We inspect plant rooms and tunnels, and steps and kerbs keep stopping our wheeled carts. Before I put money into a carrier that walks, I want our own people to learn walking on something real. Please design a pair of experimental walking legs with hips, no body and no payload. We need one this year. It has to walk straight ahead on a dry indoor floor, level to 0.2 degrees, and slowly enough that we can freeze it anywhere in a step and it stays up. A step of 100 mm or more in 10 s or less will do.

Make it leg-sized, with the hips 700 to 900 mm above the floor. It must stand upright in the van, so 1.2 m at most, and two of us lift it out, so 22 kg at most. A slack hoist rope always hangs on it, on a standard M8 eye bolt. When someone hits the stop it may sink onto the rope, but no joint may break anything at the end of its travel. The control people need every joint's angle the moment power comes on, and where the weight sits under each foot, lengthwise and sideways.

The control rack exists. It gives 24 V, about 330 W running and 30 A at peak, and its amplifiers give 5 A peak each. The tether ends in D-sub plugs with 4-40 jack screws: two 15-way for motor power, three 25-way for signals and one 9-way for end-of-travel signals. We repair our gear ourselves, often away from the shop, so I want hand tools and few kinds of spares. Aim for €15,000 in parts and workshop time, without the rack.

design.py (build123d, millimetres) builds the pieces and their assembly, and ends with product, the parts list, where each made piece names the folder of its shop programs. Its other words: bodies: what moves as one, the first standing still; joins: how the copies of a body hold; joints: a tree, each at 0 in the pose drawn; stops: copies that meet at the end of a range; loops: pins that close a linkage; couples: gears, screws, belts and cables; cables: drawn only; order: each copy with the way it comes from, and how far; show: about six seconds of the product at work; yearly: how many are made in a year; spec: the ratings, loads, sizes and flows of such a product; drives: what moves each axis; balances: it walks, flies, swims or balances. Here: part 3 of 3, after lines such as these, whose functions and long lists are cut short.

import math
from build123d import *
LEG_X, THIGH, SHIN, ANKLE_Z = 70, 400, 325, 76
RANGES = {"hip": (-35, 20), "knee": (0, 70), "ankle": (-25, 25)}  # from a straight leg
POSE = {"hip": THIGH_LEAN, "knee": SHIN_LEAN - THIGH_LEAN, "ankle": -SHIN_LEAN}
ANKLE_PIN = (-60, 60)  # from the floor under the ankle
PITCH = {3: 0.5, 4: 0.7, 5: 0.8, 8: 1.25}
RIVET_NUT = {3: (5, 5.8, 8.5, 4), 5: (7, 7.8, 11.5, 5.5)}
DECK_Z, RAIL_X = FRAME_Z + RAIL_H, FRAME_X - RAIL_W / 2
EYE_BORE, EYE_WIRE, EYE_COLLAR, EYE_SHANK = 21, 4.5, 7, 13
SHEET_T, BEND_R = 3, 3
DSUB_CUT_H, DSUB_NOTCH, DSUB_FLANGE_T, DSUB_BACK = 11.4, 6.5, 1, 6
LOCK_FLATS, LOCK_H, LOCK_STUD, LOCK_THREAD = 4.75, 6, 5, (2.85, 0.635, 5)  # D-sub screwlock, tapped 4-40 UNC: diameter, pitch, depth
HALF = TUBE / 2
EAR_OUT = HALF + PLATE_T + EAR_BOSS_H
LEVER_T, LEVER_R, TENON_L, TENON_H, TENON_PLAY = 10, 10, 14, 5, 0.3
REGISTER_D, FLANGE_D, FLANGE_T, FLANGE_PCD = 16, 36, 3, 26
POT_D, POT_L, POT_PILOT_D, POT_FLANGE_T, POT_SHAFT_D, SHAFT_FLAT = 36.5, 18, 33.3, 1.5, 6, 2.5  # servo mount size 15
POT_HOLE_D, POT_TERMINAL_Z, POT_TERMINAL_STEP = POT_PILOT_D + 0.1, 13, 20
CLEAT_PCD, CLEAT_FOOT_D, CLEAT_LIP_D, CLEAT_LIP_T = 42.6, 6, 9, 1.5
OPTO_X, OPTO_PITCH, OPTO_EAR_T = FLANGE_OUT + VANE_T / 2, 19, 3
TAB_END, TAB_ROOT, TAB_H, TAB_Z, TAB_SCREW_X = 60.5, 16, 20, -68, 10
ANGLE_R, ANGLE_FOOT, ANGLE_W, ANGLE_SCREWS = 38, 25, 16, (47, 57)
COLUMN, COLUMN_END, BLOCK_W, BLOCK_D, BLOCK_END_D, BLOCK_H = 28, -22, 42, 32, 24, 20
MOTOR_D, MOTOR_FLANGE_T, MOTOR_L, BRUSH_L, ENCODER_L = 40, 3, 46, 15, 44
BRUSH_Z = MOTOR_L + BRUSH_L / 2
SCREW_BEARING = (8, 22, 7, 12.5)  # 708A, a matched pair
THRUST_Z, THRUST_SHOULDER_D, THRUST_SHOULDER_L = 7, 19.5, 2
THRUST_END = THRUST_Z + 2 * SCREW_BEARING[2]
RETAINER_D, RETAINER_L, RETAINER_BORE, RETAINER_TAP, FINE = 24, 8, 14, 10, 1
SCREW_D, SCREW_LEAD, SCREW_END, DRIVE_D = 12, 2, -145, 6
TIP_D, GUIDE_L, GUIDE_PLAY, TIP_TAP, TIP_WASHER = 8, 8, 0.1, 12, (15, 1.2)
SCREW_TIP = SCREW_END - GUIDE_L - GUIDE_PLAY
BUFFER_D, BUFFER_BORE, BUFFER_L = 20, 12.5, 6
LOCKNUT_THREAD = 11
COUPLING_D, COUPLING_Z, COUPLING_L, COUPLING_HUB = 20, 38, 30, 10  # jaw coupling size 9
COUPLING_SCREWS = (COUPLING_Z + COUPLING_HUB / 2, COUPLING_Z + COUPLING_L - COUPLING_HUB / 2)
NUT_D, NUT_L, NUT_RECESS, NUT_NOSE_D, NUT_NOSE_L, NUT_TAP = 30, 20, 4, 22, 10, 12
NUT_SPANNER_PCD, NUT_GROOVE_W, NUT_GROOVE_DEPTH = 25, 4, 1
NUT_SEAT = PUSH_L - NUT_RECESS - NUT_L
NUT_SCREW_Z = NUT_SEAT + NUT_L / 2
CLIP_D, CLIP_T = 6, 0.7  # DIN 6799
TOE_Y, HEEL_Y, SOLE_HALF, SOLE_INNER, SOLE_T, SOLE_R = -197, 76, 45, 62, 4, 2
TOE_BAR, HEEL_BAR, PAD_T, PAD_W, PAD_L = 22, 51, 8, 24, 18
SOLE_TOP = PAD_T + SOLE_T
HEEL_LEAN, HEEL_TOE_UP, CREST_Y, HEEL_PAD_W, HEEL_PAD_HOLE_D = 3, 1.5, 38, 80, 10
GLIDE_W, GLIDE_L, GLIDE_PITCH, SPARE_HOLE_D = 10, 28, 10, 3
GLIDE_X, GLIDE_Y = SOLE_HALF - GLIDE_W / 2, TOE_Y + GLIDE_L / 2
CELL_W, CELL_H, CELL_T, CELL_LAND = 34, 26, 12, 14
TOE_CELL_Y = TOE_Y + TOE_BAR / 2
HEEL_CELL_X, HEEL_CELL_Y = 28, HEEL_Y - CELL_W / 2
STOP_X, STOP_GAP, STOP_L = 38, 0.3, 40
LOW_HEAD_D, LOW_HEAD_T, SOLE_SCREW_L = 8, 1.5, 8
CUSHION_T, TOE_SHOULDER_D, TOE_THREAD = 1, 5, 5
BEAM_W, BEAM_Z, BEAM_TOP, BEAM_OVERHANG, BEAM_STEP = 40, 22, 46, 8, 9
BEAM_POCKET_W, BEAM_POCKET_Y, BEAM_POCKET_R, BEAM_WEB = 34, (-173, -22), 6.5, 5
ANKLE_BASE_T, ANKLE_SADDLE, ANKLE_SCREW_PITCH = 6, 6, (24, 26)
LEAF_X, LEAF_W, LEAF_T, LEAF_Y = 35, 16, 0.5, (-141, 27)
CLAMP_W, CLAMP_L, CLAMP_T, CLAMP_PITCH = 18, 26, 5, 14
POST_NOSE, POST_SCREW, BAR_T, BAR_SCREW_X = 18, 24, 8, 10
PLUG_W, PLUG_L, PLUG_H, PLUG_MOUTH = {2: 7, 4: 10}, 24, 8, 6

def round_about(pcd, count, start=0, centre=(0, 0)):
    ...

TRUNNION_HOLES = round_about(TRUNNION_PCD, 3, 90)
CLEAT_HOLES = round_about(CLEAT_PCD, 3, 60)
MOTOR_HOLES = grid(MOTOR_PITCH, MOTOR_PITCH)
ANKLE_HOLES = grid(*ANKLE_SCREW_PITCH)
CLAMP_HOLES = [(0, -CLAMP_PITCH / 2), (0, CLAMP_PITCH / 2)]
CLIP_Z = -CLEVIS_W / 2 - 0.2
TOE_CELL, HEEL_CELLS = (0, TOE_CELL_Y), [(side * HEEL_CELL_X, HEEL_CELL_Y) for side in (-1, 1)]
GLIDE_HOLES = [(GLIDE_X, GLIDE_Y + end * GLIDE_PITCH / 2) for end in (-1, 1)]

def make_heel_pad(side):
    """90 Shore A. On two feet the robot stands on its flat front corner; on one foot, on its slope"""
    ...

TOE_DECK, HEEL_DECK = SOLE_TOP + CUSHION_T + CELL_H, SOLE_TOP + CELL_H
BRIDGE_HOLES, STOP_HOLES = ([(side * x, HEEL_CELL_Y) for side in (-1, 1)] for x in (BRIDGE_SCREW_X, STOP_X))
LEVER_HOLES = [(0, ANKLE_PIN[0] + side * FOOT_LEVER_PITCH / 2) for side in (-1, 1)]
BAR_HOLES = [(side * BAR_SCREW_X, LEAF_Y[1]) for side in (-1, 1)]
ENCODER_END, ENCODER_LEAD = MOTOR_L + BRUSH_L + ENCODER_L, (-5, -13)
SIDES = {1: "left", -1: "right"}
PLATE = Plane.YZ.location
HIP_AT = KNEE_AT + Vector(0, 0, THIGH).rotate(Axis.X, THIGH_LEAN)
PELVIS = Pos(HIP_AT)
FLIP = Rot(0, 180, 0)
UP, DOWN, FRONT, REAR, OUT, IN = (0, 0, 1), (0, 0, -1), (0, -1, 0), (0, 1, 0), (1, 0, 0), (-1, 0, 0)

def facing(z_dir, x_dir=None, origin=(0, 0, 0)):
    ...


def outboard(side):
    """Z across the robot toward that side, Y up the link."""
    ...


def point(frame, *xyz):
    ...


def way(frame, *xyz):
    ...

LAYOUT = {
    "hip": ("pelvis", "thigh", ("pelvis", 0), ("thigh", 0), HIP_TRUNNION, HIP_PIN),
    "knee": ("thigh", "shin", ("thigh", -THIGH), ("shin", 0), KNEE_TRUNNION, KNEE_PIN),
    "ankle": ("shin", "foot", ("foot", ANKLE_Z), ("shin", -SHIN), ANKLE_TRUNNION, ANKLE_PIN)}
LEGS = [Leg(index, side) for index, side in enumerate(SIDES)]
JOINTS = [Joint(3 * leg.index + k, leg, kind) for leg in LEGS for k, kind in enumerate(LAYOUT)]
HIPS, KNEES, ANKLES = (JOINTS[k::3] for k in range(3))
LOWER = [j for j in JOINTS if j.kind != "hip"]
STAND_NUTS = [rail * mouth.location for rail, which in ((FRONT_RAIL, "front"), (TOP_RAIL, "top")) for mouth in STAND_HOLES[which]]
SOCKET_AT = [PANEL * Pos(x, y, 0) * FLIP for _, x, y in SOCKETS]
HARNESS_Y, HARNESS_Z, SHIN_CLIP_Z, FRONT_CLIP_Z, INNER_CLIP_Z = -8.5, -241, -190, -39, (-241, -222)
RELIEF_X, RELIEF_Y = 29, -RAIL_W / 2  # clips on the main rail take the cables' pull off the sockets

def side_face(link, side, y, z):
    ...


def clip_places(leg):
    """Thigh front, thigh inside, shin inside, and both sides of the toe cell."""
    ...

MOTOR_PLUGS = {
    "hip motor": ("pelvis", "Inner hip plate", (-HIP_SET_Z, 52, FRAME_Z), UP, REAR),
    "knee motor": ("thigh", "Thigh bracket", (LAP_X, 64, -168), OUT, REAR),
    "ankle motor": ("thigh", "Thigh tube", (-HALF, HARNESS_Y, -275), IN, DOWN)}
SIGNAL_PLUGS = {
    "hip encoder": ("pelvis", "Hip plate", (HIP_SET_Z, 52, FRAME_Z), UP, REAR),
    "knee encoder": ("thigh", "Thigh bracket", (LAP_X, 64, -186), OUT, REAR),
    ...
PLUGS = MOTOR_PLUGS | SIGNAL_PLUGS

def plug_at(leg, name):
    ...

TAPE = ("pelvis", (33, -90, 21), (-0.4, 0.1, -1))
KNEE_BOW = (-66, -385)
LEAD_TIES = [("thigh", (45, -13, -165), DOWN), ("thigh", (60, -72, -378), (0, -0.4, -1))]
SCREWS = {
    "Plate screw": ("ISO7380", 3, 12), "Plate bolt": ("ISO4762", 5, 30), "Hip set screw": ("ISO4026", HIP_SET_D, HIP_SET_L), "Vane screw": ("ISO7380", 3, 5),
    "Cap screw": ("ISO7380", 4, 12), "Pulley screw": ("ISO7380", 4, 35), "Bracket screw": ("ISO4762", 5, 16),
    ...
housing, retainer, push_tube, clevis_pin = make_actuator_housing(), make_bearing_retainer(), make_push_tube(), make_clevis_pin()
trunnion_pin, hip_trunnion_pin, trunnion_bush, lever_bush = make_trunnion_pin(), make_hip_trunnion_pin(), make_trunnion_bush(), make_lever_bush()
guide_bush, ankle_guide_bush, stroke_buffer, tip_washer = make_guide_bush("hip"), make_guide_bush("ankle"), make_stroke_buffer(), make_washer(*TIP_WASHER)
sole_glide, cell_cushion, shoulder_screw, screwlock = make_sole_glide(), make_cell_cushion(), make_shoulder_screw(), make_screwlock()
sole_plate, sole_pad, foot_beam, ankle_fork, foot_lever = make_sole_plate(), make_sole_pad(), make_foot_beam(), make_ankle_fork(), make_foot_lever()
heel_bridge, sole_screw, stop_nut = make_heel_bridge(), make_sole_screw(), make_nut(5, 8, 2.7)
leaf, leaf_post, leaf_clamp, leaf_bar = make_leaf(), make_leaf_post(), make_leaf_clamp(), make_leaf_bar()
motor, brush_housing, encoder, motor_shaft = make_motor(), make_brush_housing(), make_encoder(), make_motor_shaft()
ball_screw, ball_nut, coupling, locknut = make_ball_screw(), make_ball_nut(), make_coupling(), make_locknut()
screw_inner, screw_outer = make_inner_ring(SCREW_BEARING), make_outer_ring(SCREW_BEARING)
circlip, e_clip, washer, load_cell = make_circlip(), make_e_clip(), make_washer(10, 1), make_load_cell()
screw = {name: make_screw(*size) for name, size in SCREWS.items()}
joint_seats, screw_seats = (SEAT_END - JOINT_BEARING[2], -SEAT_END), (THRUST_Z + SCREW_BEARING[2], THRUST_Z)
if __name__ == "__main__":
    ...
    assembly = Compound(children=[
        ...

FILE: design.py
        *[j.opto * Pos(end * OPTO_PITCH / 2, 0, OPTO_EAR_T) * screw["Limit screw"] for j in JOINTS for end in (-1, 1)],  # Limit screw

        *[j.actuator * housing for j in JOINTS],  # Actuator housing
        *[j.actuator * outboard(s) * trunnion_bush for j in JOINTS for s in SIDES],  # Trunnion bush
        *[j.actuator * Pos(0, 0, z) * screw_outer for j in JOINTS for z in screw_seats],  # Screw bearing outer
        *[j.actuator * Pos(0, 0, z) * screw_inner for j in JOINTS for z in screw_seats],  # Screw bearing inner
        *[j.actuator * retainer for j in JOINTS],  # Bearing retainer
        *[j.actuator * ball_screw for j in JOINTS],  # Ball screw
        *[j.actuator * guide_bush for j in HIPS + KNEES],  # Guide bush
        *[j.actuator * ankle_guide_bush for j in ANKLES],  # Ankle guide bush
        *[j.actuator * Pos(0, 0, SCREW_TIP) * FLIP * tip_washer for j in JOINTS],  # Tip washer
        *[j.actuator * Pos(0, 0, SCREW_TIP - TIP_WASHER[1]) * FLIP * screw["Tip screw"] for j in JOINTS],  # Tip screw
        *[j.actuator * Pos(0, 0, THRUST_END) * locknut for j in JOINTS],  # Locknut
        *[j.actuator * coupling for j in JOINTS],  # Coupling
        *[j.actuator * facing((0, -1, 0), None, (0, -SHAFT_FLAT - 6, z)) * screw["Coupling screw"] for j in JOINTS for z in COUPLING_SCREWS],  # Coupling screw
        *[j.motor * motor for j in JOINTS],  # Motor
        *[j.motor * brush_housing for j in JOINTS],  # Brush housing
        *[j.motor * encoder for j in JOINTS],  # Encoder
        *[j.motor * motor_shaft for j in JOINTS],  # Motor shaft
        *[j.motor * Pos(x, y, MOTOR_FLANGE_T) * screw["Motor screw"] for j in JOINTS for x, y in MOTOR_HOLES],  # Motor screw
        *[j.tube * push_tube for j in JOINTS],  # Push tube
        *[j.tube * Pos(0, 0, NUT_SEAT) * ball_nut for j in JOINTS],  # Ball nut
        *[j.tube * Pos(0, 0, NUT_SEAT + z) * stroke_buffer for j in JOINTS for z in (NUT_L, -NUT_NOSE_L - BUFFER_L)],  # Stroke buffer
        *[j.tube * facing((0, 1, 0), None, (0, NUT_D / 2 - NUT_GROOVE_DEPTH + 4, NUT_SCREW_Z)) * screw["Nut set screw"] for j in JOINTS],  # Nut set screw
        *[j.pin * clevis_pin for j in JOINTS],  # Clevis pin
        *[j.clip * Pos(0, 0, CLIP_Z - CLIP_T) * e_clip for j in JOINTS],  # E-clip
        *[ear * hip_trunnion_pin for j in HIPS for ear in j.ears],  # Hip trunnion pin
        *[ear * trunnion_pin for j in LOWER for ear in j.ears],  # Trunnion pin
        *[ear * Pos(x, y, EAR_OUT + FLANGE_T) * screw["Trunnion screw"] for j in LOWER for ear in j.ears for x, y in TRUNNION_HOLES],  # Trunnion screw

        *[g.foot * foot_beam for g in LEGS],  # Foot beam
        *[j.fork * ankle_fork for j in ANKLES],  # Ankle fork
        *[g.foot * Pos(x, y, BEAM_TOP + ANKLE_BASE_T) * screw["Fork screw"] for g in LEGS for x, y in ANKLE_HOLES],  # Fork screw
        *[g.foot * Pos(-LEVER_T / 2, *ANKLE_PIN) * PLATE * foot_lever for g in LEGS],  # Foot lever
        *[g.foot * Pos(x, y, BEAM_TOP - BEAM_WEB) * FLIP * screw["Lever screw"] for g in LEGS for x, y in LEVER_HOLES],  # Lever screw
        *[g.foot * Pos(0, LEAF_Y[1], BEAM_Z - BAR_T) * leaf_bar for g in LEGS],  # Leaf bar
        *[g.foot * Pos(x, y, BEAM_Z - BAR_T) * FLIP * screw["Bar screw"] for g in LEGS for x, y in BAR_HOLES],  # Bar screw
        *[g.foot * Pos(0, 0, HEEL_DECK) * heel_bridge for g in LEGS],  # Heel bridge
        *[g.foot * Pos(x, y, BEAM_TOP) * screw["Bridge screw"] for g in LEGS for x, y in BRIDGE_HOLES],  # Bridge screw
        *[g.foot * Pos(x, y, SOLE_TOP + STOP_GAP + STOP_L) * screw["Stop screw"] for g in LEGS for x, y in STOP_HOLES],  # Stop screw
        *[g.foot * Pos(x, y, BEAM_TOP) * Rot(0, 0, 30) * stop_nut for g in LEGS for x, y in STOP_HOLES],  # Stop nut
        *[at * load_cell for g in LEGS for at in (g.toe_cell, *g.heel_cells)],  # Load cell
        *[g.foot * Pos(x, y, BEAM_TOP) * screw["Cell screw"] for g in LEGS for x, y in (TOE_CELL, *HEEL_CELLS)],  # Cell screw
        *[g.foot * Pos(*TOE_CELL, SOLE_TOP) * cell_cushion for g in LEGS],  # Cell cushion
        *[g.sole(SOLE_T, 0, PAD_T) * sole_plate for g in LEGS],  # Sole plate
        *[g.foot * Pos(x, y, PAD_T) * FLIP * sole_screw for g in LEGS for x, y in HEEL_CELLS],  # Sole screw
        *[g.foot * Pos(*TOE_CELL, PAD_T) * FLIP * shoulder_screw for g in LEGS],  # Toe screw
        *[g.foot * Pos(g.side * (PAD_W / 2 - SOLE_INNER), TOE_CELL_Y, 0) * sole_pad for g in LEGS],  # Sole pad
        LEGS[0].foot * make_heel_pad(1),  # Left heel pad-1
        LEGS[1].foot * make_heel_pad(-1),  # Right heel pad-1
        *[g.foot * Pos(g.side * GLIDE_X - GLIDE_W / 2, GLIDE_Y, 0) * PLATE * sole_glide for g in LEGS],  # Sole glide
        *[g.foot * Pos(g.side * x, y, SOLE_TOP) * screw["Glide screw"] for g in LEGS for x, y in GLIDE_HOLES],  # Glide screw
        *[g.foot * Pos(x, LEAF_Y[0], SOLE_TOP) * leaf_post for g in LEGS for x in (-LEAF_X, LEAF_X)],  # Leaf post
        *[g.foot * Pos(x, LEAF_Y[0] - POST_SCREW, BEAM_Z) * screw["Post screw"] for g in LEGS for x in (-LEAF_X, LEAF_X)],  # Post screw
        *[g.foot * Pos(x, 0, BEAM_Z) * leaf for g in LEGS for x in (-LEAF_X, LEAF_X)],  # Leaf
        *[at * leaf_clamp for g in LEGS for at in g.clamps],  # Leaf clamp
        *[at * Pos(x, y, CLAMP_T) * screw["Toe clamp screw"] for g in LEGS for at in g.clamps[:2] for x, y in CLAMP_HOLES],  # Toe clamp screw

        *[at * Pos(x, y, CLAMP_T) * screw["Heel clamp screw"] for g in LEGS for at in g.clamps[2:] for x, y in CLAMP_HOLES],  # Heel clamp screw
    ])


# ================================================================ pieces
def made(name, material="aluminium 6061-T6", finish="aluminium", **more):
    return {name: {"folder": name.lower().replace(" ", "_"), "material": material, "finish": finish, **more}}


def thread(male, d, pitch, start, end):
    return {"male": male, "d": d, "pitch": pitch, "from": list(start), "to": list(end)}


def unit(bought, finish, grams, **more):
    return {"bought": bought, "finish": finish, "grams": grams, **more}


SHEET_ALLOY, PIN_STEEL, NYLON = "aluminium 5052-H32", "steel C45", "#e8dca8 plastic"
MOTOR = "DC servo gear motor 24 V 40 W, 3:1, with 500-line encoder"
BALL_SCREW = "ball screw 12 x 2 with threaded nut and machined ends"
POT = "heavy-duty servo potentiometer 5 kOhm, 36.5 mm, 340 degrees, on two ball bearings for 45 N of shaft load"
THRUST_BEARING = "angular contact ball bearing 708A, 8 x 22 x 7, matched for light preload"
PIECES = {}
for name in ("Front rail", "Main rail", "Rear rail", "Top rail", "Side rail", "Rear tie", "Front post", "Rear post", "Gusset", "Eye block", "Hip plate",
             "Thigh tube", "Knee fork", "Thigh bracket", "Shin tube", "Shin cheek", "Bearing boss", "Trunnion boss", "Lever", "Bearing spacer", "Pulley disc",
             "Sensor pulley", "Sensor angle", "Actuator housing", "Foot beam", "Ankle fork", "Foot lever", "Leaf bar", "Sole plate", "Leaf post", "Leaf clamp", "Push tube",
             "Rail sleeve", "Inner hip plate", "Cheek web", "Lever saddle", "Knee lever", "Heel bridge"):
    PIECES |= made(name)
for name in ("Connector plate", "Sensor bracket", "Hip tab", "Hip vane", "Knee vane", "Ankle vane"):
    PIECES |= made(name, SHEET_ALLOY)
for name in ("Joint shaft", "Clevis pin", "Trunnion pin", "Hip trunnion pin"):
    PIECES |= made(name, PIN_STEEL, "blackened steel")
for name in ("Trunnion bush", "Lever bush", "Leaf", "Cap shim"):
    PIECES |= made(name, "phosphor bronze", "bronze")
for name in ("Shin pad", "Cell cushion", "Stroke buffer"):
    PIECES |= made(name, "rubber NBR", "black rubber")
for name in ("Sole pad", "Left heel pad", "Right heel pad"):
    PIECES |= made(name, "rubber NBR", "white rubber")
for name in ("Sole glide", "Guide bush", "Ankle guide bush"):
    PIECES |= made(name, "acetal (POM)", "white plastic")
for name in ("Shaft cap", "Hip cap"):
    PIECES |= made(name, "aluminium 7075-T6")
PIECES |= made("Joint pulley", finish="black anodised aluminium") | made("Sensor cleat", "brass C360", "brass")
PIECES |= made("Bearing retainer", threads=[thread(True, RETAINER_D, FINE, (0, 0, COLUMN_END), (0, 0, COLUMN_END + RETAINER_L))])
PIECES["Actuator housing"]["threads"] = [thread(False, RETAINER_D, FINE, (0, 0, COLUMN_END), (0, 0, COLUMN_END + RETAINER_TAP))]
PIECES |= {name: {"bought": f"{standard} M{d}x{length}"} for name, (standard, d, length) in SCREWS.items()}
PIECES["Frame screw"]["finish"] = "zinc steel"
PIECES |= {f"Rivet nut M{d}": unit(f"rivet nut M{d}, small countersunk head", "zinc steel", {3: 0.7, 5: 1.5}[d], material="steel",
                                   threads=[thread(False, d, PITCH[d], (0, 0, -start), (0, 0, -length))]) for d, (_, _, length, start) in RIVET_NUT.items()}
PIECES |= {
    "Plate nut": {"bought": "ISO4032 M5"}, "Bracket washer": {"bought": "ISO7089 M5"}, "Locknut": {"bought": "ISO10511 M8x1"}, "Stop nut": {"bought": "ISO4035 M5"},
    "E-clip": {"bought": "DIN6799 6", "flexible": True},
    "Tip washer": unit("large washer ISO 7093 M5, 15 x 1.2", "zinc steel", 1.4, material="steel"),
    "Toe screw": unit("low head shoulder screw 5 x 5, M4", "steel", 2.5, material="steel",
                      threads=[thread(True, 4, PITCH[4], (0, 0, -SOLE_T - CUSHION_T), (0, 0, -SOLE_T - CUSHION_T - TOE_THREAD))]),
    "Sole screw": unit("ultra-low head socket screw M4 x 8, head 8 x 1.5", "steel", 1.2, material="steel", threads=[thread(True, 4, PITCH[4], (0, 0, 0), (0, 0, -SOLE_SCREW_L))]),
    "Socket screw": unit("D-sub female screwlock, 4-40 UNC, with M3 x 5 stud", "zinc steel", 1, material="steel",
                         threads=[thread(True, 3, PITCH[3], (0, 0, 0), (0, 0, -LOCK_STUD)), thread(False, *LOCK_THREAD[:2], (0, 0, LOCK_H), (0, 0, LOCK_H - LOCK_THREAD[2]))]),
    "Circlip": unit("internal circlip DIN 472 28 x 1.2", "blackened steel", 2, material="spring steel", flexible=True),
    "Joint bearing outer": {"bought": "BEARING 6001"}, "Joint bearing inner": {"bought": "BEARING 6001"},
    "Screw bearing outer": unit(THRUST_BEARING, "steel", 8, material="bearing steel 100Cr6"),
    "Screw bearing inner": unit(THRUST_BEARING, "steel", 4, material="bearing steel 100Cr6"),
    "Lifting eye": unit("eye bolt M8, yellow zinc", "brass", 27, material="steel", threads=[thread(True, 8, PITCH[8], (0, 0, 0), (0, 0, -EYE_SHANK))]),
    "Motor socket": unit("D-sub socket 15-way, 5 A a pin", "brass", 10), "Signal socket": unit("D-sub socket 25-way", "brass", 14),
    "Limit socket": unit("D-sub socket 9-way", "brass", 7),
    "Motor": unit(MOTOR, "black paint", 260), "Brush housing": unit(MOTOR, "aluminium", 50), "Encoder": unit(MOTOR, "black paint", 70),
    "Motor shaft": unit(MOTOR, "steel", 10, material="steel"),
    "Ball screw": unit(BALL_SCREW, "steel", 140, material="bearing steel 100Cr6", threads=[thread(True, 8, FINE, (0, 0, THRUST_END + LOCKNUT_THREAD), (0, 0, THRUST_END - 1.5)),
                                                                                           thread(False, 5, PITCH[5], (0, 0, SCREW_TIP), (0, 0, SCREW_TIP + TIP_TAP))]),
    "Ball nut": unit(BALL_SCREW, "blackened steel", 95, material="bearing steel 100Cr6", threads=[thread(True, NUT_NOSE_D, FINE, (0, 0, 0), (0, 0, -NUT_NOSE_L))]),
    "Coupling": unit("backlash-free jaw coupling size 9, 20 x 30, bores 6 and 6", "aluminium", 20, material="aluminium",
                     threads=[thread(False, 4, PITCH[4], (0, -COUPLING_D / 2, z), (0, -DRIVE_D / 2, z)) for z in COUPLING_SCREWS]),
    "Potentiometer": unit(POT, "#12a060 paint", 50), "Potentiometer shaft": unit(POT, "steel", 10, material="steel"),
    "Belt": unit("timing belt HTD 320-5M, 9 wide", "black rubber", 11, material="rubber"),
    "Hip limit sensor": unit("slotted photo sensor 5 to 24 V, flat", "black plastic", 3),
    "Limit sensor": unit("slotted photo sensor 5 to 24 V, L-shaped", "black plastic", 3),
    "Load cell": unit("S-beam load cell 1 kN, 350 Ohm", "aluminium", 25, material="aluminium",
                      threads=[thread(False, 4, PITCH[4], (0, 0, z), (0, 0, z + end * 5.2)) for z, end in ((0, 1), (CELL_H, -1))]),
    "Cable clip": unit("stick-on cable clip 10 x 5, snap-open", NYLON, 1, material="PA6"),
    "Harness clip": unit("stick-on cable clip 20 x 12, snap-open", NYLON, 2, material="PA6"),
    "Motor lead socket": unit("in-line socket 2-way, keyed, 8 A a pin", NYLON, 1, material="PA6"),
    "Motor lead plug": unit("in-line plug 2-way, keyed and latching, 8 A a pin", NYLON, 1, material="PA6"),
    "Signal lead socket": unit("in-line socket 4-way, keyed", NYLON, 1.5, material="PA6"),
    "Signal lead plug": unit("in-line plug 4-way, keyed and latching", NYLON, 1.5, material="PA6"),
    "Tape wrap": unit("PVC tape, 19 wide", "black plastic", 1, material="PVC"),
    "Harness tie": unit("cable tie 2.5 x 100", NYLON, 0.2, material="PA6"), "Lead tie": unit("cable tie 2.5 x 100", NYLON, 0.2, material="PA6")}


# ================================================================ bodies, joins, joints and the order of assembly
def of(name, index=0, count=1):
    """The names of a piece's copies in set number index, with count copies to a set."""
    return [f"{name}-{index * count + k + 1}" for k in range(count)]


def one(name, index=0):
    return f"{name}-{index + 1}"


def put(copies, frame=None, direction=(0, 0, 1), travel=30):
    copies = [copies] if isinstance(copies, str) else copies
    return {"put": copies, "from": way(frame, *direction), "travel": travel} if frame else {"put": copies}


BODIES, JOINS, MOTIONS, STOPS, LOOPS, COUPLES, DRIVES, ORDER = {"pelvis": []}, [], [], [], [], [], [], []


def carry(body, *copies):
    BODIES.setdefault(body, []).extend(name for c in copies for name in ([c] if isinstance(c, str) else c))


def join(how, first, *others):
    JOINS.extend([first, other, how] for other in others)


def group(name, steps):
    ORDER.append({"group": name, "steps": steps})
    return f"@{name}"


def pelvis_steps():
    """TIG welded in a jig. Here and on the legs the weld beads are left off"""
    steps = [put("Front rail-1")]
    for g in LEGS:
        rail, tie, front, rear, gusset = (one(name, g.index) for name in ("Side rail", "Rear tie", "Front post", "Rear post", "Gusset"))
        outer, inner = one("Hip plate", g.index), one("Inner hip plate", g.index)
        join("weld", rail, "Front rail-1", "Main rail-1", tie, rear)
        join("weld", front, "Front rail-1", "Top rail-1")
        join("weld", "Top rail-1", rear, gusset)
        join("weld", gusset, rear)
        join("weld", outer, "Main rail-1", tie)
        join("weld", inner, "Main rail-1", "Rear rail-1")
    join("weld", "Eye block-1", "Top rail-1")
    stand_nuts = list(zip(of("Rivet nut M5", 3, 4), STAND_NUTS))
    return steps + [
        put(of("Side rail", 0, 2), PELVIS, REAR), put("Main rail-1", PELVIS), put(of("Rear tie", 0, 2), PELVIS),
        put(of("Hip plate", 0, 2) + of("Inner hip plate", 0, 2), PELVIS, DOWN), put("Rear rail-1", PELVIS),
        put(of("Rear post", 0, 2), PELVIS), put("Top rail-1", PELVIS, FRONT), put(of("Front post", 0, 2), PELVIS, FRONT, 70),
        *[put(one("Gusset", g.index), PELVIS, (g.side, 0, 0)) for g in LEGS], put("Eye block-1", PELVIS, REAR), put("Lifting eye-1", PELVIS),
        *rivet_steps("pelvis", "Front rail-1", [(nut, PELVIS) for nut in of("Rivet nut M3", 6, 2)]),
        *rivet_steps("pelvis", "Front rail-1", stand_nuts[:2]), *rivet_steps("pelvis", "Top rail-1", stand_nuts[2:]),
        *[put(copy, at, UP, 15) for copy, at in zip(of("Frame screw", 0, 4), STAND_NUTS)],
        *clip_steps("pelvis", "Main rail-1", [(clip, PELVIS) for clip in of("Cable clip", 5, 2) + of("Harness clip", 0, 7)[4:]])]


def bearing_steps(j):
    """The bearings slide into a boss from inboard, and lie between its shoulder and the circlip."""
    k = j.index
    outer, inner = of("Joint bearing outer", k, 2), of("Joint bearing inner", k, 2)
    carry(j.boss_body, one("Bearing boss", k), outer, one("Bearing spacer", k), one("Circlip", k))
    carry(j.fork_body, inner)
    join("snap", one("Circlip", k), one("Bearing boss", k))
    return [put(copies, j.boss, DOWN, 50) for copies in ([outer[0], inner[0]], one("Bearing spacer", k), [outer[1], inner[1]], one("Circlip", k))]


def bush_step(j, lever):
    carry(j.lower, lever, one("Lever bush", j.index))
    join("press", one("Lever bush", j.index), lever)
    return put(one("Lever bush", j.index), j.pin, UP, 12)


def clip_steps(body, base, places):
    """Stick-on clips, each given as (copy, frame)."""
    for copy, _ in places:
        carry(body, copy)
        join("glue", copy, base)
    return [put(copy, frame, UP, 15) for copy, frame in places]


def rivet_steps(body, tube, places):
    """Rivet nuts, each given as (copy, frame). They are upset behind the wall after welding"""
    for copy, _ in places:
        carry(body, copy)
        join("crimp", copy, tube)
    return [put(copy, frame, UP, 15) for copy, frame in places]


def rivet_nuts(g, part):
    """That part of a leg's rivet nuts of each size; the first two are the thigh's."""
    return [place for d in RIVET_NUT for place in list(zip(of(f"Rivet nut M{d}", g.index, 6), g.rivet_nuts[d]))[part]]


def ear_steps(j, plate_name, tube):
    """Each trunnion plate is welded to the tube, and its boss into it; the bores are reamed afterwards."""
    steps, frame = [], j.leg.frame[LAYOUT[j.kind][0]]
    for plate, ear, side in zip(of(plate_name, j.leg.index, 2), of("Trunnion boss", LOWER.index(j), 2), SIDES):
        carry(j.upper, plate, ear)
        join("weld", plate, tube, ear)
        steps += [put(plate, frame, (side, 0, 0)), put(ear, frame, (side, 0, 0))]
    return steps


def lever_steps(j, lever, *under):
    """The saddle is welded on all round, and the lever into it."""
    saddle = one("Lever saddle", (HIPS + KNEES).index(j))
    carry(j.lower, saddle)
    join("weld", saddle, *under, lever)
    return [put(saddle, j.saddle), put(lever, j.saddle)]


def thigh_group(g):
    hip, knee, body = HIPS[g.index], KNEES[g.index], g.body["thigh"]
    tube, fork_end, lever, boss = one("Thigh tube", g.index), one("Knee fork", g.index), one("Lever", g.index), one("Bearing boss", hip.index)
    carry(body, tube, fork_end)
    join("weld", tube, boss, fork_end)
    clips = [*list(zip(of("Cable clip", g.index, 5), clip_places(g)))[:2], (of("Harness clip", g.index, 2)[0], side_face(g.thigh, g.side, 0, 0))]
    return group(body, [put(tube), put(boss, g.thigh), put(fork_end, g.thigh, DOWN), *lever_steps(hip, lever, tube), *ear_steps(knee, "Thigh bracket", tube),
                        *rivet_steps(body, tube, rivet_nuts(g, slice(2))), bush_step(hip, lever), *bearing_steps(hip), *clip_steps(body, tube, clips)])


def shin_group(g):
    knee, ankle, body = KNEES[g.index], ANKLES[g.index], g.body["shin"]
    tube, lever, pad, web = (one(name, g.index) for name in ("Shin tube", "Knee lever", "Shin pad", "Cheek web"))
    top, bottom = one("Bearing boss", knee.index), one("Bearing boss", ankle.index)
    carry(body, tube, pad, web)
    join("weld", tube, top, bottom)
    join("weld", web, *of("Shin cheek", g.index, 2))
    join("glue", pad, tube)
    clips = [(of("Cable clip", g.index, 5)[2], clip_places(g)[2]), (of("Harness clip", g.index, 2)[1], side_face(g.shin, g.side, 0, 0))]
    return group(body, [put(tube), put(top, g.shin), put(bottom, g.shin, DOWN), *lever_steps(knee, lever, tube, top), *ear_steps(ankle, "Shin cheek", tube),
                        put(web, g.shin, UP, 45), *rivet_steps(body, tube, rivet_nuts(g, slice(2, None))), bush_step(knee, lever), *bearing_steps(knee), *bearing_steps(ankle),
                        put(pad, g.shin, FRONT), *clip_steps(body, tube, clips)])


def foot_group(g):
    def fit(name, count, direction, travel=30):
        carry(g.body["foot"], of(name, g.index, count))
        return put(of(name, g.index, count), g.foot, direction, travel)

    carry(g.body["foot"], one("Foot beam", g.index))
    sole, heel_pad = one("Sole plate", g.index), one(f"{SIDES[g.side].title()} heel pad")
    carry(g.body["foot"], heel_pad)
    join("glue", sole, one("Sole pad", g.index), heel_pad)
    return group(g.body["foot"], [
        put(one("Foot beam", g.index)), put(one("Foot lever", g.index), g.foot), fit("Lever screw", 2, DOWN), bush_step(ANKLES[g.index], one("Foot lever", g.index)),
        fit("Leaf bar", 1, DOWN), fit("Bar screw", 2, DOWN), fit("Heel bridge", 1, UP), fit("Bridge screw", 2, UP),
        fit("Load cell", 3, DOWN), fit("Cell screw", 3, UP), fit("Cell cushion", 1, DOWN), fit("Sole plate", 1, DOWN), fit("Sole screw", 2, DOWN), fit("Toe screw", 1, DOWN),
        fit("Leaf post", 2, UP), fit("Post screw", 2, UP), fit("Leaf", 2, UP), fit("Leaf clamp", 4, UP), fit("Toe clamp screw", 4, UP), fit("Heel clamp screw", 4, UP),
        fit("Stop screw", 2, UP, STOP_L), fit("Stop nut", 2, UP), fit("Ankle fork", 1, UP), fit("Fork screw", 4, UP),
        fit("Sole pad", 1, DOWN), put(heel_pad, g.foot, DOWN), fit("Sole glide", 1, DOWN), fit("Glide screw", 2, UP),
        *clip_steps(g.body["foot"], sole, [(clip, g.foot * Rot(45, 0, 0)) for clip in of("Cable clip", g.index, 5)[3:]])])


def guide_of(j):
    return one("Ankle guide bush", j.leg.index) if j.kind == "ankle" else one("Guide bush", (HIPS + KNEES).index(j))


def spindle_group(j):
    """The ball nut never leaves its screw: its buffers are slid on over the screw's ends."""
    nut, (upper, lower) = one("Ball nut", j.index), of("Stroke buffer", j.index, 2)
    carry(f"{j.name} tube", upper, lower)
    join("glue", nut, upper, lower)
    return group(f"{j.name} spindle", [put([one("Ball screw", j.index), nut]), put(upper, j.actuator, UP, 160), put(lower, j.actuator, DOWN, 100)])


def actuator_group(j):
    """The screw is held in soft jaws for its locknut and tip screw; the guide bush then keeps the ball nut on it.
    A pin spanner holds the ball nut while the push tube is screwed home on it, and the set screw goes into the nut's groove."""
    k, at = j.index, j.actuator
    housing, tube, nut, screw, shaft = (one(name, k) for name in ("Actuator housing", "Push tube", "Ball nut", "Ball screw", "Motor shaft"))
    case, tip = [one(name, k) for name in ("Motor", "Brush housing", "Encoder")], [guide_of(j), one("Tip washer", k), one("Tip screw", k)]
    outer, inner, bushes, grubs = (of(name, k, 2) for name in ("Screw bearing outer", "Screw bearing inner", "Trunnion bush", "Coupling screw"))
    carry(f"{j.name} housing", housing, bushes, outer, one("Bearing retainer", k), case, of("Motor screw", k, 4))
    carry(f"{j.name} screw", screw, inner, one("Locknut", k), one("Coupling", k), grubs, shaft, tip)
    carry(f"{j.name} tube", tube, nut, one("Nut set screw", k), one("Clevis pin", k), one("E-clip", k))
    join("press", housing, *bushes)
    join("snap", one("E-clip", k), one("Clevis pin", k))
    return group(f"{j.name} actuator", [
        put(housing), *[put(bush, at, (side, 0, 0), 15) for bush, side in zip(bushes, SIDES)], *[put(list(rings), at, DOWN, 50) for rings in zip(outer, inner)],
        put(one("Bearing retainer", k), at, DOWN, 35), put(spindle_group(j), at, DOWN, 80), put(one("Locknut", k), at, UP, 65), *[put(copy, at, DOWN) for copy in tip],
        put(tube, at, DOWN, 140), put(one("Nut set screw", k), at, REAR, 10), put(one("Coupling", k), at, UP, 50), put(grubs[0], at, FRONT, 20),
        put([*case, shaft], at), put(of("Motor screw", k, 4), at, UP, 15), put(grubs[1], at, FRONT, 20)])


def axle_steps(j):
    """Shaft, pulley, belt and disc come from outboard; cap and vane from inboard. At the hip the vane is screwed to its cap first."""
    k, vane = j.index, one(f"{j.kind.title()} vane", j.leg.index)
    belt = one("Belt", k)
    outside = [(one("Joint shaft", k), 95), (one("Joint pulley", k), 20), (belt, 15), (one("Pulley disc", k), 10), (of("Pulley screw", k, 4), 40)]
    carry(j.fork_body, vane, *[copies for copies, _ in outside if copies != belt])
    steps = [put(copies, j.fork, UP, travel) for copies, travel in outside]
    if j.kind == "hip":
        cap = group(f"{j.name} cap", [put(one("Hip cap", j.leg.index)), put(vane, j.cap, DOWN, 25), put(of("Vane screw", j.leg.index, 2), j.cap, DOWN, 25)])
        return steps + [put(cap, j.cap, UP, 25), put(of("Hip set screw", j.leg.index, 3)[0], PELVIS, DOWN, 25)]
    n = LOWER.index(j)
    inside = [(one("Cap shim", n), 10), (one("Shaft cap", n), 25), (vane, 10), (of("Cap screw", n, 4), 15)]
    carry(j.fork_body, *[copies for copies, _ in inside if copies != vane])
    return steps + [put(copies, j.cap, UP, travel) for copies, travel in inside]


def drive_steps(j, actuator):
    k = j.index
    steps = [put(actuator, j.actuator, (0, -0.8, 0.6) if j.kind == "ankle" else FRONT, 140)]
    if j.kind == "hip":
        steps += [put(pin, ear, UP, 26) for pin, ear in zip(of("Hip trunnion pin", j.leg.index, 2), j.ears)]
        steps += [put(of("Hip set screw", j.leg.index, 3)[1:], PELVIS, DOWN, 25)]
    else:
        for n, ear in enumerate(j.ears, 2 * LOWER.index(j)):
            carry(j.upper, one("Trunnion pin", n), of("Trunnion screw", n, 3))
            steps += [put(one("Trunnion pin", n), ear, UP, 26), put(of("Trunnion screw", n, 3), ear, UP, 14)]
    return steps + [put(one("Clevis pin", k), j.pin, UP, 45), put(one("E-clip", k), j.clip, (-1, 0, 0), 14)]


def sensor_steps(j):
    """The potentiometer and the limit sensor are each built on their bracket first."""
    k = j.index
    bracket, pot, shaft, pulley = (one(name, k) for name in ("Sensor bracket", "Potentiometer", "Potentiometer shaft", "Sensor pulley"))
    tab, opto = (one("Hip tab", j.leg.index), one("Hip limit sensor", j.leg.index)) if j.kind == "hip" else (one("Sensor angle", LOWER.index(j)), one("Limit sensor", LOWER.index(j)))
    cleats = of("Sensor cleat", k, 3)
    carry(j.boss_body, bracket, pot, cleats, of("Cleat screw", k, 3), of("Bracket washer", k, 2), of("Bracket screw", k, 2), one("Belt", k),
          tab, opto, of("Limit screw", k, 2), of("Tab screw", k, 2))
    carry(f"{j.name} sensor", shaft, pulley, one("Pulley set screw", k))
    sensor = group(f"{j.name} potentiometer", [
        put(bracket), put([pot, shaft], j.bracket), *[put(cleat, j.bracket, (x / CLEAT_PCD * 2, y / CLEAT_PCD * 2, 0), 10) for cleat, (x, y) in zip(cleats, CLEAT_HOLES)],
        put(of("Cleat screw", k, 3), j.bracket, UP, 10), put(pulley, j.bracket, DOWN, 20), put(one("Pulley set screw", k), j.bracket, (-1, 0, 0), 10)])
    limit = group(f"{j.name} limit", [put(tab), put(opto, j.opto, UP, 10), put(of("Limit screw", k, 2), j.opto, UP, 15)])
    return [put(sensor, j.bracket, UP, 40), put(of("Bracket washer", k, 2), j.bracket, (1, 0, 0), 8), put(of("Bracket screw", k, 2), j.bracket, (1, 0, 0), 18),
            put(limit, j.leg.frame[LAYOUT[j.kind][3][0]], (0, 0, 1 if j.kind == "ankle" else -1), 15), put(of("Tab screw", k, 2), j.tab_screws[0], UP, 14)]


def panel_steps():
    sockets = [*of("Motor socket", 0, 2), *of("Signal socket", 0, 3), "Limit socket-1"]
    panel = group("connector panel", [put("Connector plate-1"), put(sockets, PELVIS, FRONT, 15), put(of("Socket screw", 0, 12), PELVIS, FRONT, 10)])
    return [put(panel, PELVIS, FRONT, 50), put([*of("Plate screw", 0, 2), "Plate bolt-1"], PELVIS, UP, 35), put("Rail sleeve-1", PELVIS, DOWN, 25),
            put("Plate nut-1", PELVIS, DOWN, 15)]


def wiring_steps(g):
    """The sockets are stuck on as the harness is laid; each motor's and sensor's plug then latches into its own."""
    steps = []
    for kind, plugs in (("Motor", MOTOR_PLUGS), ("Signal", SIGNAL_PLUGS)):
        for n, (name, (link, base, *_)) in enumerate(plugs.items(), g.index * len(plugs)):
            socket, plug, at = one(f"{kind} lead socket", n), one(f"{kind} lead plug", n), plug_at(g, name)
            carry(g.body[link], socket, plug)
            join("glue", socket, of(base, g.index, 2)[g.side < 0] if base in ("Thigh bracket", "Shin cheek") else one(base, g.index))
            join("snap", plug, socket)
            way_in = [way(at, 0, 35, 12), way(g.shin, 0, -120, 0)] if link == "shin" else [way(at, 0, 0, 15)]
            steps += [{"put": [socket], "path": way_in}, {"put": [plug], "path": [way(at, 0, PLUG_MOUTH + 1, 0), *way_in]}]
    ties = [one("Harness tie", g.index), *of("Lead tie", g.index, len(LEAD_TIES))]
    carry(g.body["thigh"], ties)
    return steps + [{"put": ties, "in_place": "tied"}]


# 0.095 N m x 3 x 0.9 x 0.9 on a lead of 2 gives 725 N at 44 mm/s: at least 42, 27 and 37 N m and 30 degrees a second over the ranges
RATED, SPEED = {"hip": 28, "knee": 26, "ankle": 26}, 30


def add_motions(j):
    k, across, along = j.index, [1, 0, 0], way(j.actuator, *DOWN)
    housing, trunnion = f"{j.name} housing", point(j.actuator, 0, 0, 0)
    MOTIONS.extend([
        {"name": j.name, "type": "hinge", "on": j.upper, "moves": j.lower, "at": point(j.fork, 0, 0, 0), "axis": across, "range": [a - POSE[j.kind] for a in RANGES[j.kind]]},
        {"name": f"{j.name} trunnion", "type": "hinge", "on": j.upper, "moves": housing, "at": trunnion, "axis": across},
        {"name": f"{j.name} stroke", "type": "slide", "on": housing, "moves": f"{j.name} tube", "at": point(j.tube, 0, 0, NUT_SCREW_Z), "axis": along, "range": j.stroke},
        {"name": f"{j.name} screw", "type": "hinge", "on": housing, "moves": f"{j.name} screw", "at": point(j.actuator, 0, 0, THRUST_Z + SCREW_BEARING[2]), "axis": along},
        {"name": f"{j.name} sensor", "type": "hinge", "on": j.boss_body, "moves": f"{j.name} sensor", "at": point(j.pot, 0, 0, POT_L / 2), "axis": across}])
    STOPS.extend({"joint": f"{j.name} stroke", "at": end, "between": [buffer, seat]}
                 for end, buffer, seat in zip(j.stroke, of("Stroke buffer", k, 2), (one("Bearing retainer", k), guide_of(j))))
    LOOPS.append({"between": [f"{j.name} tube", j.lower], "at": point(j.pin, 0, 0, 0), "axis": across})
    COUPLES.extend([
        {"follows": f"{j.name} screw", "drive": f"{j.name} stroke", "ratio": -360 / SCREW_LEAD, "between": [one("Ball screw", k), one("Ball nut", k)], "unit": True},
        {"follows": f"{j.name} sensor", "drive": j.name, "between": [one("Sensor pulley", k), one("Joint pulley", k)], "belt": one("Belt", k)}])
    DRIVES.append({"joint": j.name, "by": [one("Motor", k), one("Motor shaft", k)], "rated": RATED[j.kind], "peak": 2 * RATED[j.kind], "speed": SPEED, "brake": False})


# Retainers, set screws and all screws in tapped holes go in with medium threadlocker; they stand as plain threads
STEPS = pelvis_steps()
for g in LEGS:
    hip, knee, ankle = JOINTS[3 * g.index:3 * g.index + 3]
    thigh, shin, foot = thigh_group(g), shin_group(g), foot_group(g)
    drives = [actuator_group(j) for j in (hip, knee, ankle)]
    lower_leg = [put(shin), put(foot, g.foot, DOWN, 60), *axle_steps(ankle), *drive_steps(ankle, drives[2]), *sensor_steps(ankle),
                 put(thigh, g.thigh, UP, 60), *axle_steps(knee), *sensor_steps(knee)]
    STEPS += [put(group(f"{SIDES[g.side]} leg", lower_leg), PELVIS, DOWN, 70), *axle_steps(hip), *sensor_steps(hip), *drive_steps(hip, drives[0]), *drive_steps(knee, drives[1])]
STEPS += [*panel_steps(), *[step for g in LEGS for step in wiring_steps(g)], {"put": ["Tape wrap-1"], "in_place": "wound"}]
for j in JOINTS:
    add_motions(j)


# ================================================================ cables
# The floor rack is left out
#   24 V 30 A from the rack's supply, through the stop button's contactor, to six servo amplifiers (5 A peak, each fused at 6.3 A).
#     Hip, knee and ankle motor of a leg (2.3 A, 5 A peak): two 0.75 mm2 wires each, from doubled pins of that leg's 15-way socket.
#     No brakes and no fans. When the contactor drops, its break contacts short each motor: a loaded joint then sinks at
#     2 to 5 degrees a second, until the rope on the lifting eye or the actuator's buffer holds it.
#   5 V 1 A from the rack's sensor supply.
#     Encoders (40 mA): four cores each (5 V, 0 V, A, B), from the leg's 25-way socket to the amplifier's counter.
#     Potentiometers (1 mA): three cores each (5 V, wiper, 0 V), from the same socket to the computer's analogue inputs.
#     Limit sensors (15 mA): three cores each (5 V, signal, 0 V), from the 9-way socket, which shares 5 V and 0 V, to the rack's limit logic.
#       Light means in range, so a dead lamp, a dirty slot or a broken core reads as a limit. A comparator on the potentiometer's wiper
#       says which end it is, and leads the signal to the amplifier's positive or negative limit input.
#       The amplifier then holds the joint with full torque, and drives it only back into range.
#   10 V 0.2 A from the bridge amplifiers.
#     Load cells (29 mA): four cores each, from the lower 25-way socket to their amplifiers.
#   The harness is made on the bench, from the plate's sockets to the in-line sockets, and is snapped into the clips.
#   Each motor, encoder and sensor has a short lead of its own, which ends in a keyed plug.
#   Between clips the leads hang free, and their bows straighten as a joint bends. Across the knee each is at least 30 longer than its taut way
#   at the buffer's 76 degrees: the ankle motor's plus lead has 234 and needs 201, the ankle potentiometer's has 427 and needs 387.
WIRE_D, ENCODER_D, POT_LEAD_D, LIMIT_D, CELL_LEAD_D, TAIL_D = 2, 3.5, 4, 2, 2.5, 1
BLACK, RED, CREAM, GREY = "black rubber", "#a02820 plastic", "#f0e4b0 plastic", "#4a443c plastic"
# The black harness: link, outboard, y, z, and its slope toward the rear
HARNESS = [("pelvis", 27, -10, 110, 85), ("pelvis", RELIEF_X, 14, 85, 0), ("pelvis", RELIEF_X, RELIEF_Y, DECK_Z + 7.5, -90), ("pelvis", 30.5, -50, 63, -90),
           ("pelvis", 31, -76, 38, -8), ("pelvis", 32, -66, -10, 35), ("thigh", 33, -16, -42, 45),
           ("thigh", 33, -6, -90, 0), ("thigh", 32, HARNESS_Y, -170, 0), ("thigh", 30, HARNESS_Y, HARNESS_Z, 0), ("thigh", 33, 14, -302, 0),
           ("thigh", 36, *KNEE_BOW, -11), ("thigh", 36, KNEE_BOW[0], -410, 12), ("shin", 36, -48, -52, 35), ("shin", 35, -13, -105, 12)]
PAST_RAIL, AT_HIP, BELOW_HIP, THIGH_CLIP, BELOW_KNEE, MID_SHIN = 4, 6, 7, 9, 13, 14  # the stations at which cables leave it
# Each cable's place in it: outboard and rearward of its middle
LANES = {"ankle plus": (-4, -4), "ankle minus": (-1.5, -4), "hip limit": (1, -4), "knee limit": (3.5, -4), "ankle limit": (3.5, -1.5),
         "ankle encoder": (-3.5, -0.5), "ankle pot": (0.5, 0), "knee pot": (3, 3), "hip pot": (7.5, 1), "knee encoder": (-3.5, 3.5),
         "knee plus": (-7, 1), "knee minus": (-7, 3.5)}
PINS = {"hip plus": -9, "hip minus": -5.5, "ankle plus": -2, "ankle minus": 2, "knee minus": 5.5, "knee plus": 9,
        "hip encoder": -15, "knee encoder": -9, "ankle encoder": -3, "ankle pot": 3, "knee pot": 9, "hip pot": 15,
        "hip limit": 1.5, "knee limit": 4, "ankle limit": 6.5}
CABLES = []


def station(body, frame, *place):
    """A place in a frame, and the cable's direction there if three more numbers follow."""
    return body, Vector(point(frame, *place[:3])), Vector(way(frame, *place[3:])) if place[3:] else None


def on_leg(g, link, *places):
    """Places on a link, with x counted outboard."""
    return [station(g.body[link], g.frame[link], *[v * g.side if k % 3 == 0 else v for k, v in enumerate(place)]) for place in places]


def on_motor(j, *places):
    """Places about a motor's axis: outboard, away from the link, and up from its flange."""
    across = j.leg.side * (1 if j.kind == "ankle" else -1)
    return [station(f"{j.name} housing", j.motor, *[v * (across, -1, 1)[k % 3] for k, v in enumerate(place)]) for place in places]


def cable(d, finish, stations):
    through = []
    for k, (body, at, heading) in enumerate(stations):
        if heading is None:
            before, after = at - stations[k - 1][1], stations[k + 1][1] - at
            heading = before / before.length ** 2 + after / after.length ** 2
        through.append([body, list(at), list(heading.normalized())])
    CABLES.append({"d": d, "finish": finish, "through": through})


def lead(g, name, d, finish, to_socket, from_plug, across=0):
    """The harness's part of a lead, up to its in-line socket, and the motor's or sensor's own part from the plug on."""
    socket, plug = (station(g.body[PLUGS[name][0]], plug_at(g, name), g.side * across, end * PLUG_L / 2, PLUG_H / 2, *REAR) for end in (-1, 1))
    cable(d, finish, [*to_socket, socket])
    cable(d, finish, [plug, *from_plug])


def cup(g, name):
    """The solder cup of a lead at the back of its D-sub socket."""
    socket = SOCKET_AT[{"plus": g.index, "minus": g.index, "limit": 5}.get(name.split()[1], 2 + g.index)]
    return [station("pelvis", socket, g.side * PINS[name], 0, -DSUB_BACK, 0, 0, -1)]


def harness(g, name, last):
    """From its socket down the harness, as far as that station."""
    out, back = LANES[name]
    run = [on_leg(g, link, (x + out, y + back * math.cos(math.radians(slope)), z + back * math.sin(math.radians(slope)),
                            0, math.sin(math.radians(slope)), -math.cos(math.radians(slope))))[0] for link, x, y, z, slope in HARNESS[:last + 1]]
    return cup(g, name) + run


def across_thigh(g, name, z):
    """Out of the harness, over the thigh's front and onto its inner side."""
    return harness(g, name, PAST_RAIL) + on_leg(g, "thigh", (24, -58, z + 6), (-6, -34, z - 2), (-25, -25, z - 16), (-27, -14, z - 45))


def over_rail(g, x, z):
    """Down behind the plate from that height, and rearward through the clip on the main rail."""
    return on_leg(g, "pelvis", (x - 22, -42, z), (x - 6, -38, 78), (x, RELIEF_Y, DECK_Z + 4, *REAR))


def motor_leads(g):
    hip, knee, ankle = JOINTS[3 * g.index:3 * g.index + 3]
    stud = MOTOR_D / 2 + 1.5 + WIRE_D / 2
    for pole, side, finish in (("plus", -1, RED), ("minus", 1, BLACK)):
        step, up_to_stud = 1.5 * side, [(side * 26, -6, 8), (side * stud, 0, BRUSH_Z, 0, 0, 1)]
        round_back = [(-36, 32, 14)] if side < 0 else [(-29, 26, 8), (2, 36, 14)]
        lead(g, "hip motor", WIRE_D, finish, cup(g, f"hip {pole}") + over_rail(g, 2 * side - 1.5, 135) + on_leg(g, "pelvis", (step - 18, 16, 52)),
             on_leg(g, "pelvis", (step - 30, 94, 60)) + on_motor(hip, *round_back, (side * 27, 14, 31), up_to_stud[-1]), step)
        behind = [(34, 89, -157), (37, 83, -130), (37, 91, -106), (32, 116, -106)] if side > 0 else [(30, 88, -154), (24, 95, -130), (0, 106, -116), (-25, 120, -110)]
        lead(g, "knee motor", WIRE_D, finish, harness(g, f"knee {pole}", BELOW_HIP) + on_leg(g, "thigh", (28, step - 3, -140), (30, 18, -165 - step)),
             on_leg(g, "thigh", *behind) + on_motor(knee, *up_to_stud), step)
        y = HARNESS_Y + step
        to_stud = [(-33, -36, 14), (-31, -16, 4), (-27, -4, 22)] if side < 0 else [(-16, -39, 16), (12, -31, 8), (26, -9, 20)]
        lead(g, "ankle motor", WIRE_D, finish, across_thigh(g, f"ankle {pole}", step - 17) + on_leg(g, "thigh", (-26, y, -110), (-26.5, y, INNER_CLIP_Z[0], *DOWN)),
             on_leg(g, "thigh", (-26, y - 4, -320), (-27, y - 24, -352), (-27, y - 36, -388)) + on_motor(ankle, *to_stud, up_to_stud[-1]), step)


def encoder_leads(g):
    hip, knee, ankle = JOINTS[3 * g.index:3 * g.index + 3]
    top, bend = ENCODER_END + 2, 13.5

    def grommet(j):
        return [station(f"{j.name} housing", j.motor, *ENCODER_LEAD, top, *DOWN)]

    x, y = g.side * -ENCODER_LEAD[0], -ENCODER_LEAD[1]
    over_top = [(14, 30, 62), (x, y + 2 * bend, top, *UP), (x, y + bend, top + bend, *FRONT)]
    lead(g, "hip encoder", ENCODER_D, BLACK, cup(g, "hip encoder") + over_rail(g, 3, 104) + on_leg(g, "pelvis", (18, 16, 52)),
         on_leg(g, "pelvis", (31, 94, 60)) + on_motor(hip, (33, 36, 16), *over_top) + grommet(hip))
    lead(g, "knee encoder", ENCODER_D, BLACK, harness(g, "knee encoder", BELOW_HIP) + on_leg(g, "thigh", (31, -1, -150), (31, 18, -182)),
         on_leg(g, "thigh", (37, 96, -172), (37, 116, -135)) + on_motor(knee, (31, 12, 15), *over_top) + grommet(knee))
    if g.side > 0:
        loop = on_leg(g, "thigh", (25, -34, -348), (22, -52, -388)) + on_motor(ankle, (29, -8, 42), (22, 22, 46), (2, 31, 66), (-7, 40, top, *UP), (-6, 26.5, top + 13.5, *FRONT))
    else:
        loop = on_leg(g, "thigh", (25, -32, -345)) + on_motor(ankle, (23, -48, 84), (6, -38, 64), (-11, -29, 87), (0, -19, 110), (20, 0, 112, 1, 0.5, 0), (35, 7, 126, *UP),
                                                              (20, 12, 141, -1, 0.1, 0), (5, 13, 125, *DOWN))
    lead(g, "ankle encoder", ENCODER_D, CREAM, harness(g, "ankle encoder", THIGH_CLIP), loop + grommet(ankle))


def pot_leads(g):
    """The sheath ends below the potentiometer, and a core goes to each terminal."""
    hip, knee, ankle = JOINTS[3 * g.index:3 * g.index + 3]
    round_bracket = [(31, -18, -256), (48, -44, -266), (74, -46, -280), (81, -25, -295, *REAR)]
    for j, last, link, to_socket, from_plug in ((hip, AT_HIP, "thigh", [(40, 6, -72)], [(38, 9, -149), (58, 5, -151), (76, 5, -138)]),
                                                (knee, BELOW_KNEE, "shin", [(36, -12, -76)], [(41, 5, -148), (59, -2, -151), (76, -5, -138)]),
                                                (ankle, MID_SHIN, "shin", [(28, -6, SHIN_CLIP_Z, *DOWN)], round_bracket)):
        tip, sheath = POT_D / 2 + 3.5, POT_D / 2 + 16
        fork_at = [station(j.boss_body, j.pot, sheath, 0, POT_TERMINAL_Z, -1, 0, 0)]
        lead(g, f"{j.kind} pot", POT_LEAD_D, GREY, harness(g, f"{j.kind} pot", last) + on_leg(g, link, *to_socket), on_leg(g, link, *from_plug) + fork_at)
        for angle, finish in zip((-POT_TERMINAL_STEP, 0, POT_TERMINAL_STEP), (RED, CREAM, BLACK)):
            cable(TAIL_D, finish, [*fork_at, station(j.boss_body, j.pot * Rot(0, 0, angle), tip, 0, POT_TERMINAL_Z, -1, 0, 0)])


def limit_leads(g):
    lead(g, "hip limit", LIMIT_D, BLACK, across_thigh(g, "hip limit", -23) + on_leg(g, "thigh", (-30, -2, -79)),
         on_leg(g, "thigh", (-32, 15, -127), (-38, 26, -114), (-OPTO_X, HALF + SHEET_T + 3.5, TAB_Z - 6, *UP)))
    lead(g, "knee limit", LIMIT_D, BLACK, harness(g, "knee limit", BELOW_KNEE) + on_leg(g, "shin", (29, -33, -70)),
         on_leg(g, "shin", (-30, -25, -65), (-39, -19, -45), (-OPTO_X, -3.5, 2.5 - ANGLE_R, *REAR)))
    lead(g, "ankle limit", LIMIT_D, BLACK, harness(g, "ankle limit", MID_SHIN) + on_leg(g, "shin", (34, -24, -165), (25, -27, -191)),
         on_leg(g, "shin", (-25, -21, -200), (-26.5, -2, INNER_CLIP_Z[1], 0, 0.2, -1), (-35, -14, -260), (-OPTO_X, -18, -280), (-OPTO_X, -3.5, ANGLE_R - SHIN - 2.5, *REAR)))


def tied(tie, out, back):
    """A lead's place and direction in a wrap or tie, so far outboard and rearward of its middle."""
    _, (x, y, z), along = tie
    return (x + out, y + back, z, *along)


def cell_leads(g):
    """All six leave the pelvis on its left; the right leg's three hang across the front."""
    low = SOLE_TOP + 3
    for name, step, (out, back) in zip(("inner cell", "outer cell", "toe cell"), (-2.8, 0, 2.8), round_about(3.2, 3, 180)):
        run = [station("pelvis", SOCKET_AT[4], 9 * g.side + 2 * step, 0, -DSUB_BACK, 0, 0, -1)]
        lane, row = RELIEF_Y - 4.5 * g.side - step, 1.4 * g.side
        run += on_leg(LEGS[0], "pelvis", (4.5 * g.side + step - 110, lane - 10, 72), (-LEG_X, lane, DECK_Z + 4, 1, 0, 0), (-22, lane - 12, 74 + row), (20 + step, -48, 82 + 2 * row),
                      (36 + step, -76 + row, 74), (40 + step, -91 + row, 45), tied(TAPE, step, row), (25 + step, row - 87, 7))
        if g.side > 0:
            run += on_leg(g, "thigh", (2, -52, step - 15), (-11 - step, -33, -29))
        else:
            run += on_leg(LEGS[0], "pelvis", (-26, -58, step - 11), (-74, -50, 3 * step - 22)) + on_leg(g, "thigh", (-24, -36, step - 30))
        run += on_leg(g, "thigh", (4, -26.5, FRONT_CLIP_Z - step, 1, 0, 0), (28, -24, -40 - step), (40, step - 14, -54), (43, step - 14, -80), (44, step - 14, -120), tied(LEAD_TIES[0], out, back),
                      (42, step, -240), (42, step + 12, -296), (53 + step, -36, -344), tied(LEAD_TIES[1], out, back), (56 + step, -77, -408))
        run += on_leg(g, "shin", (47 + step, -60, -55), (43 + step, -32, -105), (31 + step, -16, SHIN_CLIP_Z, *DOWN), (46, step - 41, -214), (66, step - 47, -244), (48, step - 48, -286))
        if name == "toe cell":
            foot = [(33, -33, 66), (30, -42, 42), (25, -72, 37)]
            tail = [(27, -140, 40), (42, -168, 34), (50, -180, 24), (38, TOE_CELL_Y, low + CUSHION_T, *IN), (CELL_W / 2, TOE_CELL_Y, low + CUSHION_T, *IN)]
        else:
            side = 1 if name == "outer cell" else -1
            foot = [(26, -44 - step, 62), (0, -33 - step, 49), (-36, -30 - step, 47), (-47 - step, 5, 47), (-34, 32 + 5.5 * side, 50)]
            over_bridge = [(25, 53, 50), (25, 72, 49)] if side > 0 else [(30, 42, 54), (16, 60, 54), (-6, 72, 50)]
            tail = [*over_bridge, (side * (HEEL_CELL_X - 2), 92, 31, *DOWN), (side * HEEL_CELL_X, HEEL_Y, low, *FRONT)]
        lead(g, name, CELL_LEAD_D, CREAM, run + on_leg(g, "foot", *foot), on_leg(g, "foot", *tail))


for g in LEGS:
    for lay in (motor_leads, encoder_leads, pot_leads, limit_leads, cell_leads):
        lay(g)


STEP, LIFT = 130, 20
SETTLE, SWING, SHIFT = (6, 0.3), (8, 0.3), (15, 0.4)  # keys, and seconds for each

# The centre of mass lies so far behind the hips, and follows each knee and each ankle by a share of its travel
MASS_Y, KNEE_SHARE, ANKLE_SHARE = 13, 0.15, 0.145
# Where it is kept, behind the standing ankle: at rest, as the other foot lifts, as that lands, and as the sway begins
AT_REST, AT_LIFT_OFF, AT_LANDING, AT_SWAY = -10, 42, 34, -20
TOE_SPARE = 0.75  # the front toe is held so much higher while the rear leg still bears, for that leg gives under its load
REACH = (HIP_AT - Vector(0, 0, ANKLE_Z)).length  # the longer leg keeps its knee bent as drawn


def ease(t, start=0, end=1):
    return (1 - math.cos(math.pi * min(max((t - start) / (end - start), 0), 1))) / 2


def ankle_place(side, y, raised, lean, spare):
    """(y, z, pitch) of a foot that stands at y or is raised from there. lean runs from -1 (on the right heel pad's slope) to 1 (on the left's)."""
    pitch = -(HEEL_TOE_UP + TOE_SPARE * spare) * max(side * lean, 0)
    floor = side * (LEG_X - SOLE_INNER) * math.tan(math.radians(HEEL_LEAN * lean))
    ankle = Vector(0, y + CREST_Y, floor + LIFT * raised) + Vector(0, -CREST_Y, ANKLE_Z).rotate(Axis.X, pitch)
    return ankle.Y, ankle.Z, pitch


def stance(feet, mass_y, lean, spare=0):
    """The joint values that put the centre of mass at mass_y; feet gives each side's (y, raised)."""
    ankles, hip_y = {side: ankle_place(side, *feet[side], lean, spare) for side in SIDES}, mass_y
    for _ in range(12):
        hip_z = min(z + math.sqrt(REACH ** 2 - (y - hip_y) ** 2) for y, z, _ in ankles.values())
        values, behind = {}, MASS_Y
        for side, (y, z, pitch) in ankles.items():
            y, z = y - hip_y, hip_z - z
            knee = math.acos((y * y + z * z - THIGH ** 2 - SHIN ** 2) / (2 * THIGH * SHIN))
            hip = math.atan2(y, z) - math.atan2(SHIN * math.sin(knee), THIGH + SHIN * math.cos(knee))
            behind += KNEE_SHARE * THIGH * math.sin(hip) + ANKLE_SHARE * y
            values |= {f"{SIDES[side]} {kind}": round(math.degrees(a) - POSE[kind], 2) for kind, a in zip(LAYOUT, (hip, knee, math.radians(pitch) - hip - knee))}
        hip_y = mass_y - behind
    return values


def phase(timing, pose_at):
    """Its keys, each as (joint values, seconds); pose_at takes the share of the phase that has passed."""
    keys, seconds = timing
    return [(pose_at((k + 1) / keys), seconds) for k in range(keys)]


def settle(side, mass_y, t):
    """Feet together: it rocks onto that side's heel pad, and then brings its weight back over the slope."""
    return stance({1: (0, 0), -1: (0, 0)}, AT_REST + (mass_y - AT_REST) * ease(t, 0.25), side * ease(t, 0, 0.6))


def swing(side, start, end, t):
    """That foot is lifted and carried from start to end, while the robot stands on the other."""
    feet = {side: (start + (end - start) * ease(t, 0.1, 0.9), math.sin(math.pi * t) ** 2), -side: (0, 0)}
    return stance(feet, AT_LIFT_OFF + (AT_LANDING - AT_LIFT_OFF) * ease(t), -side, 1 - ease(t, 0, 0.45) if start else 0)


def shift(side, t):
    """The weight goes forward off the rear foot's slope; then the robot sways over onto that side's foot, a step ahead."""
    mass_y = AT_LANDING + (AT_SWAY - AT_LANDING) * ease(t, 0, 0.25) + (AT_LIFT_OFF - STEP - AT_SWAY) * ease(t, 0.25)
    return stance({side: (-STEP, 0), -side: (0, 0)}, mass_y, side * (2 * ease(t, 0.05, 0.95) - 1), ease(t, 0.65))


GAIT = [*phase(SETTLE, lambda t: settle(-1, AT_LIFT_OFF, t)), *phase(SWING, lambda t: swing(1, 0, -STEP, t)), *phase(SHIFT, lambda t: shift(1, t)),
        *phase(SWING, lambda t: swing(-1, STEP, 0, t)), *phase(SETTLE, lambda t: settle(1, AT_LANDING, 1 - t))]
SHOW = [{"move": pose, "seconds": max(seconds, math.ceil(20 * max(abs(pose[name] - before.get(name, 0)) for name in pose) / SPEED) / 20), "steady": True}
        for (before, _), (pose, seconds) in zip([({}, 0)] + GAIT, GAIT)]

product = {
    "name": "Experimental walking legs",
    "yearly": 1,
    "pieces": PIECES,
    "bodies": BODIES,
    "joins": JOINS,
    "joints": MOTIONS,
    "stops": STOPS,
    "loops": LOOPS,
    "couples": COUPLES,
    "drives": DRIVES,
    # It has no roll axis, and each sole ends 8 short of the middle plane: it sways by rocking onto a heel pad's slope, and stands there
    # while the other foot swings up to 17 clear of the floor
    "balances": True,
    "cables": CABLES,
    "order": ORDER + STEPS,
    "show": SHOW,
    "spec": {"size": [None, None, 1013], "grams": 16500, "volts": 24, "watts": 330},
}
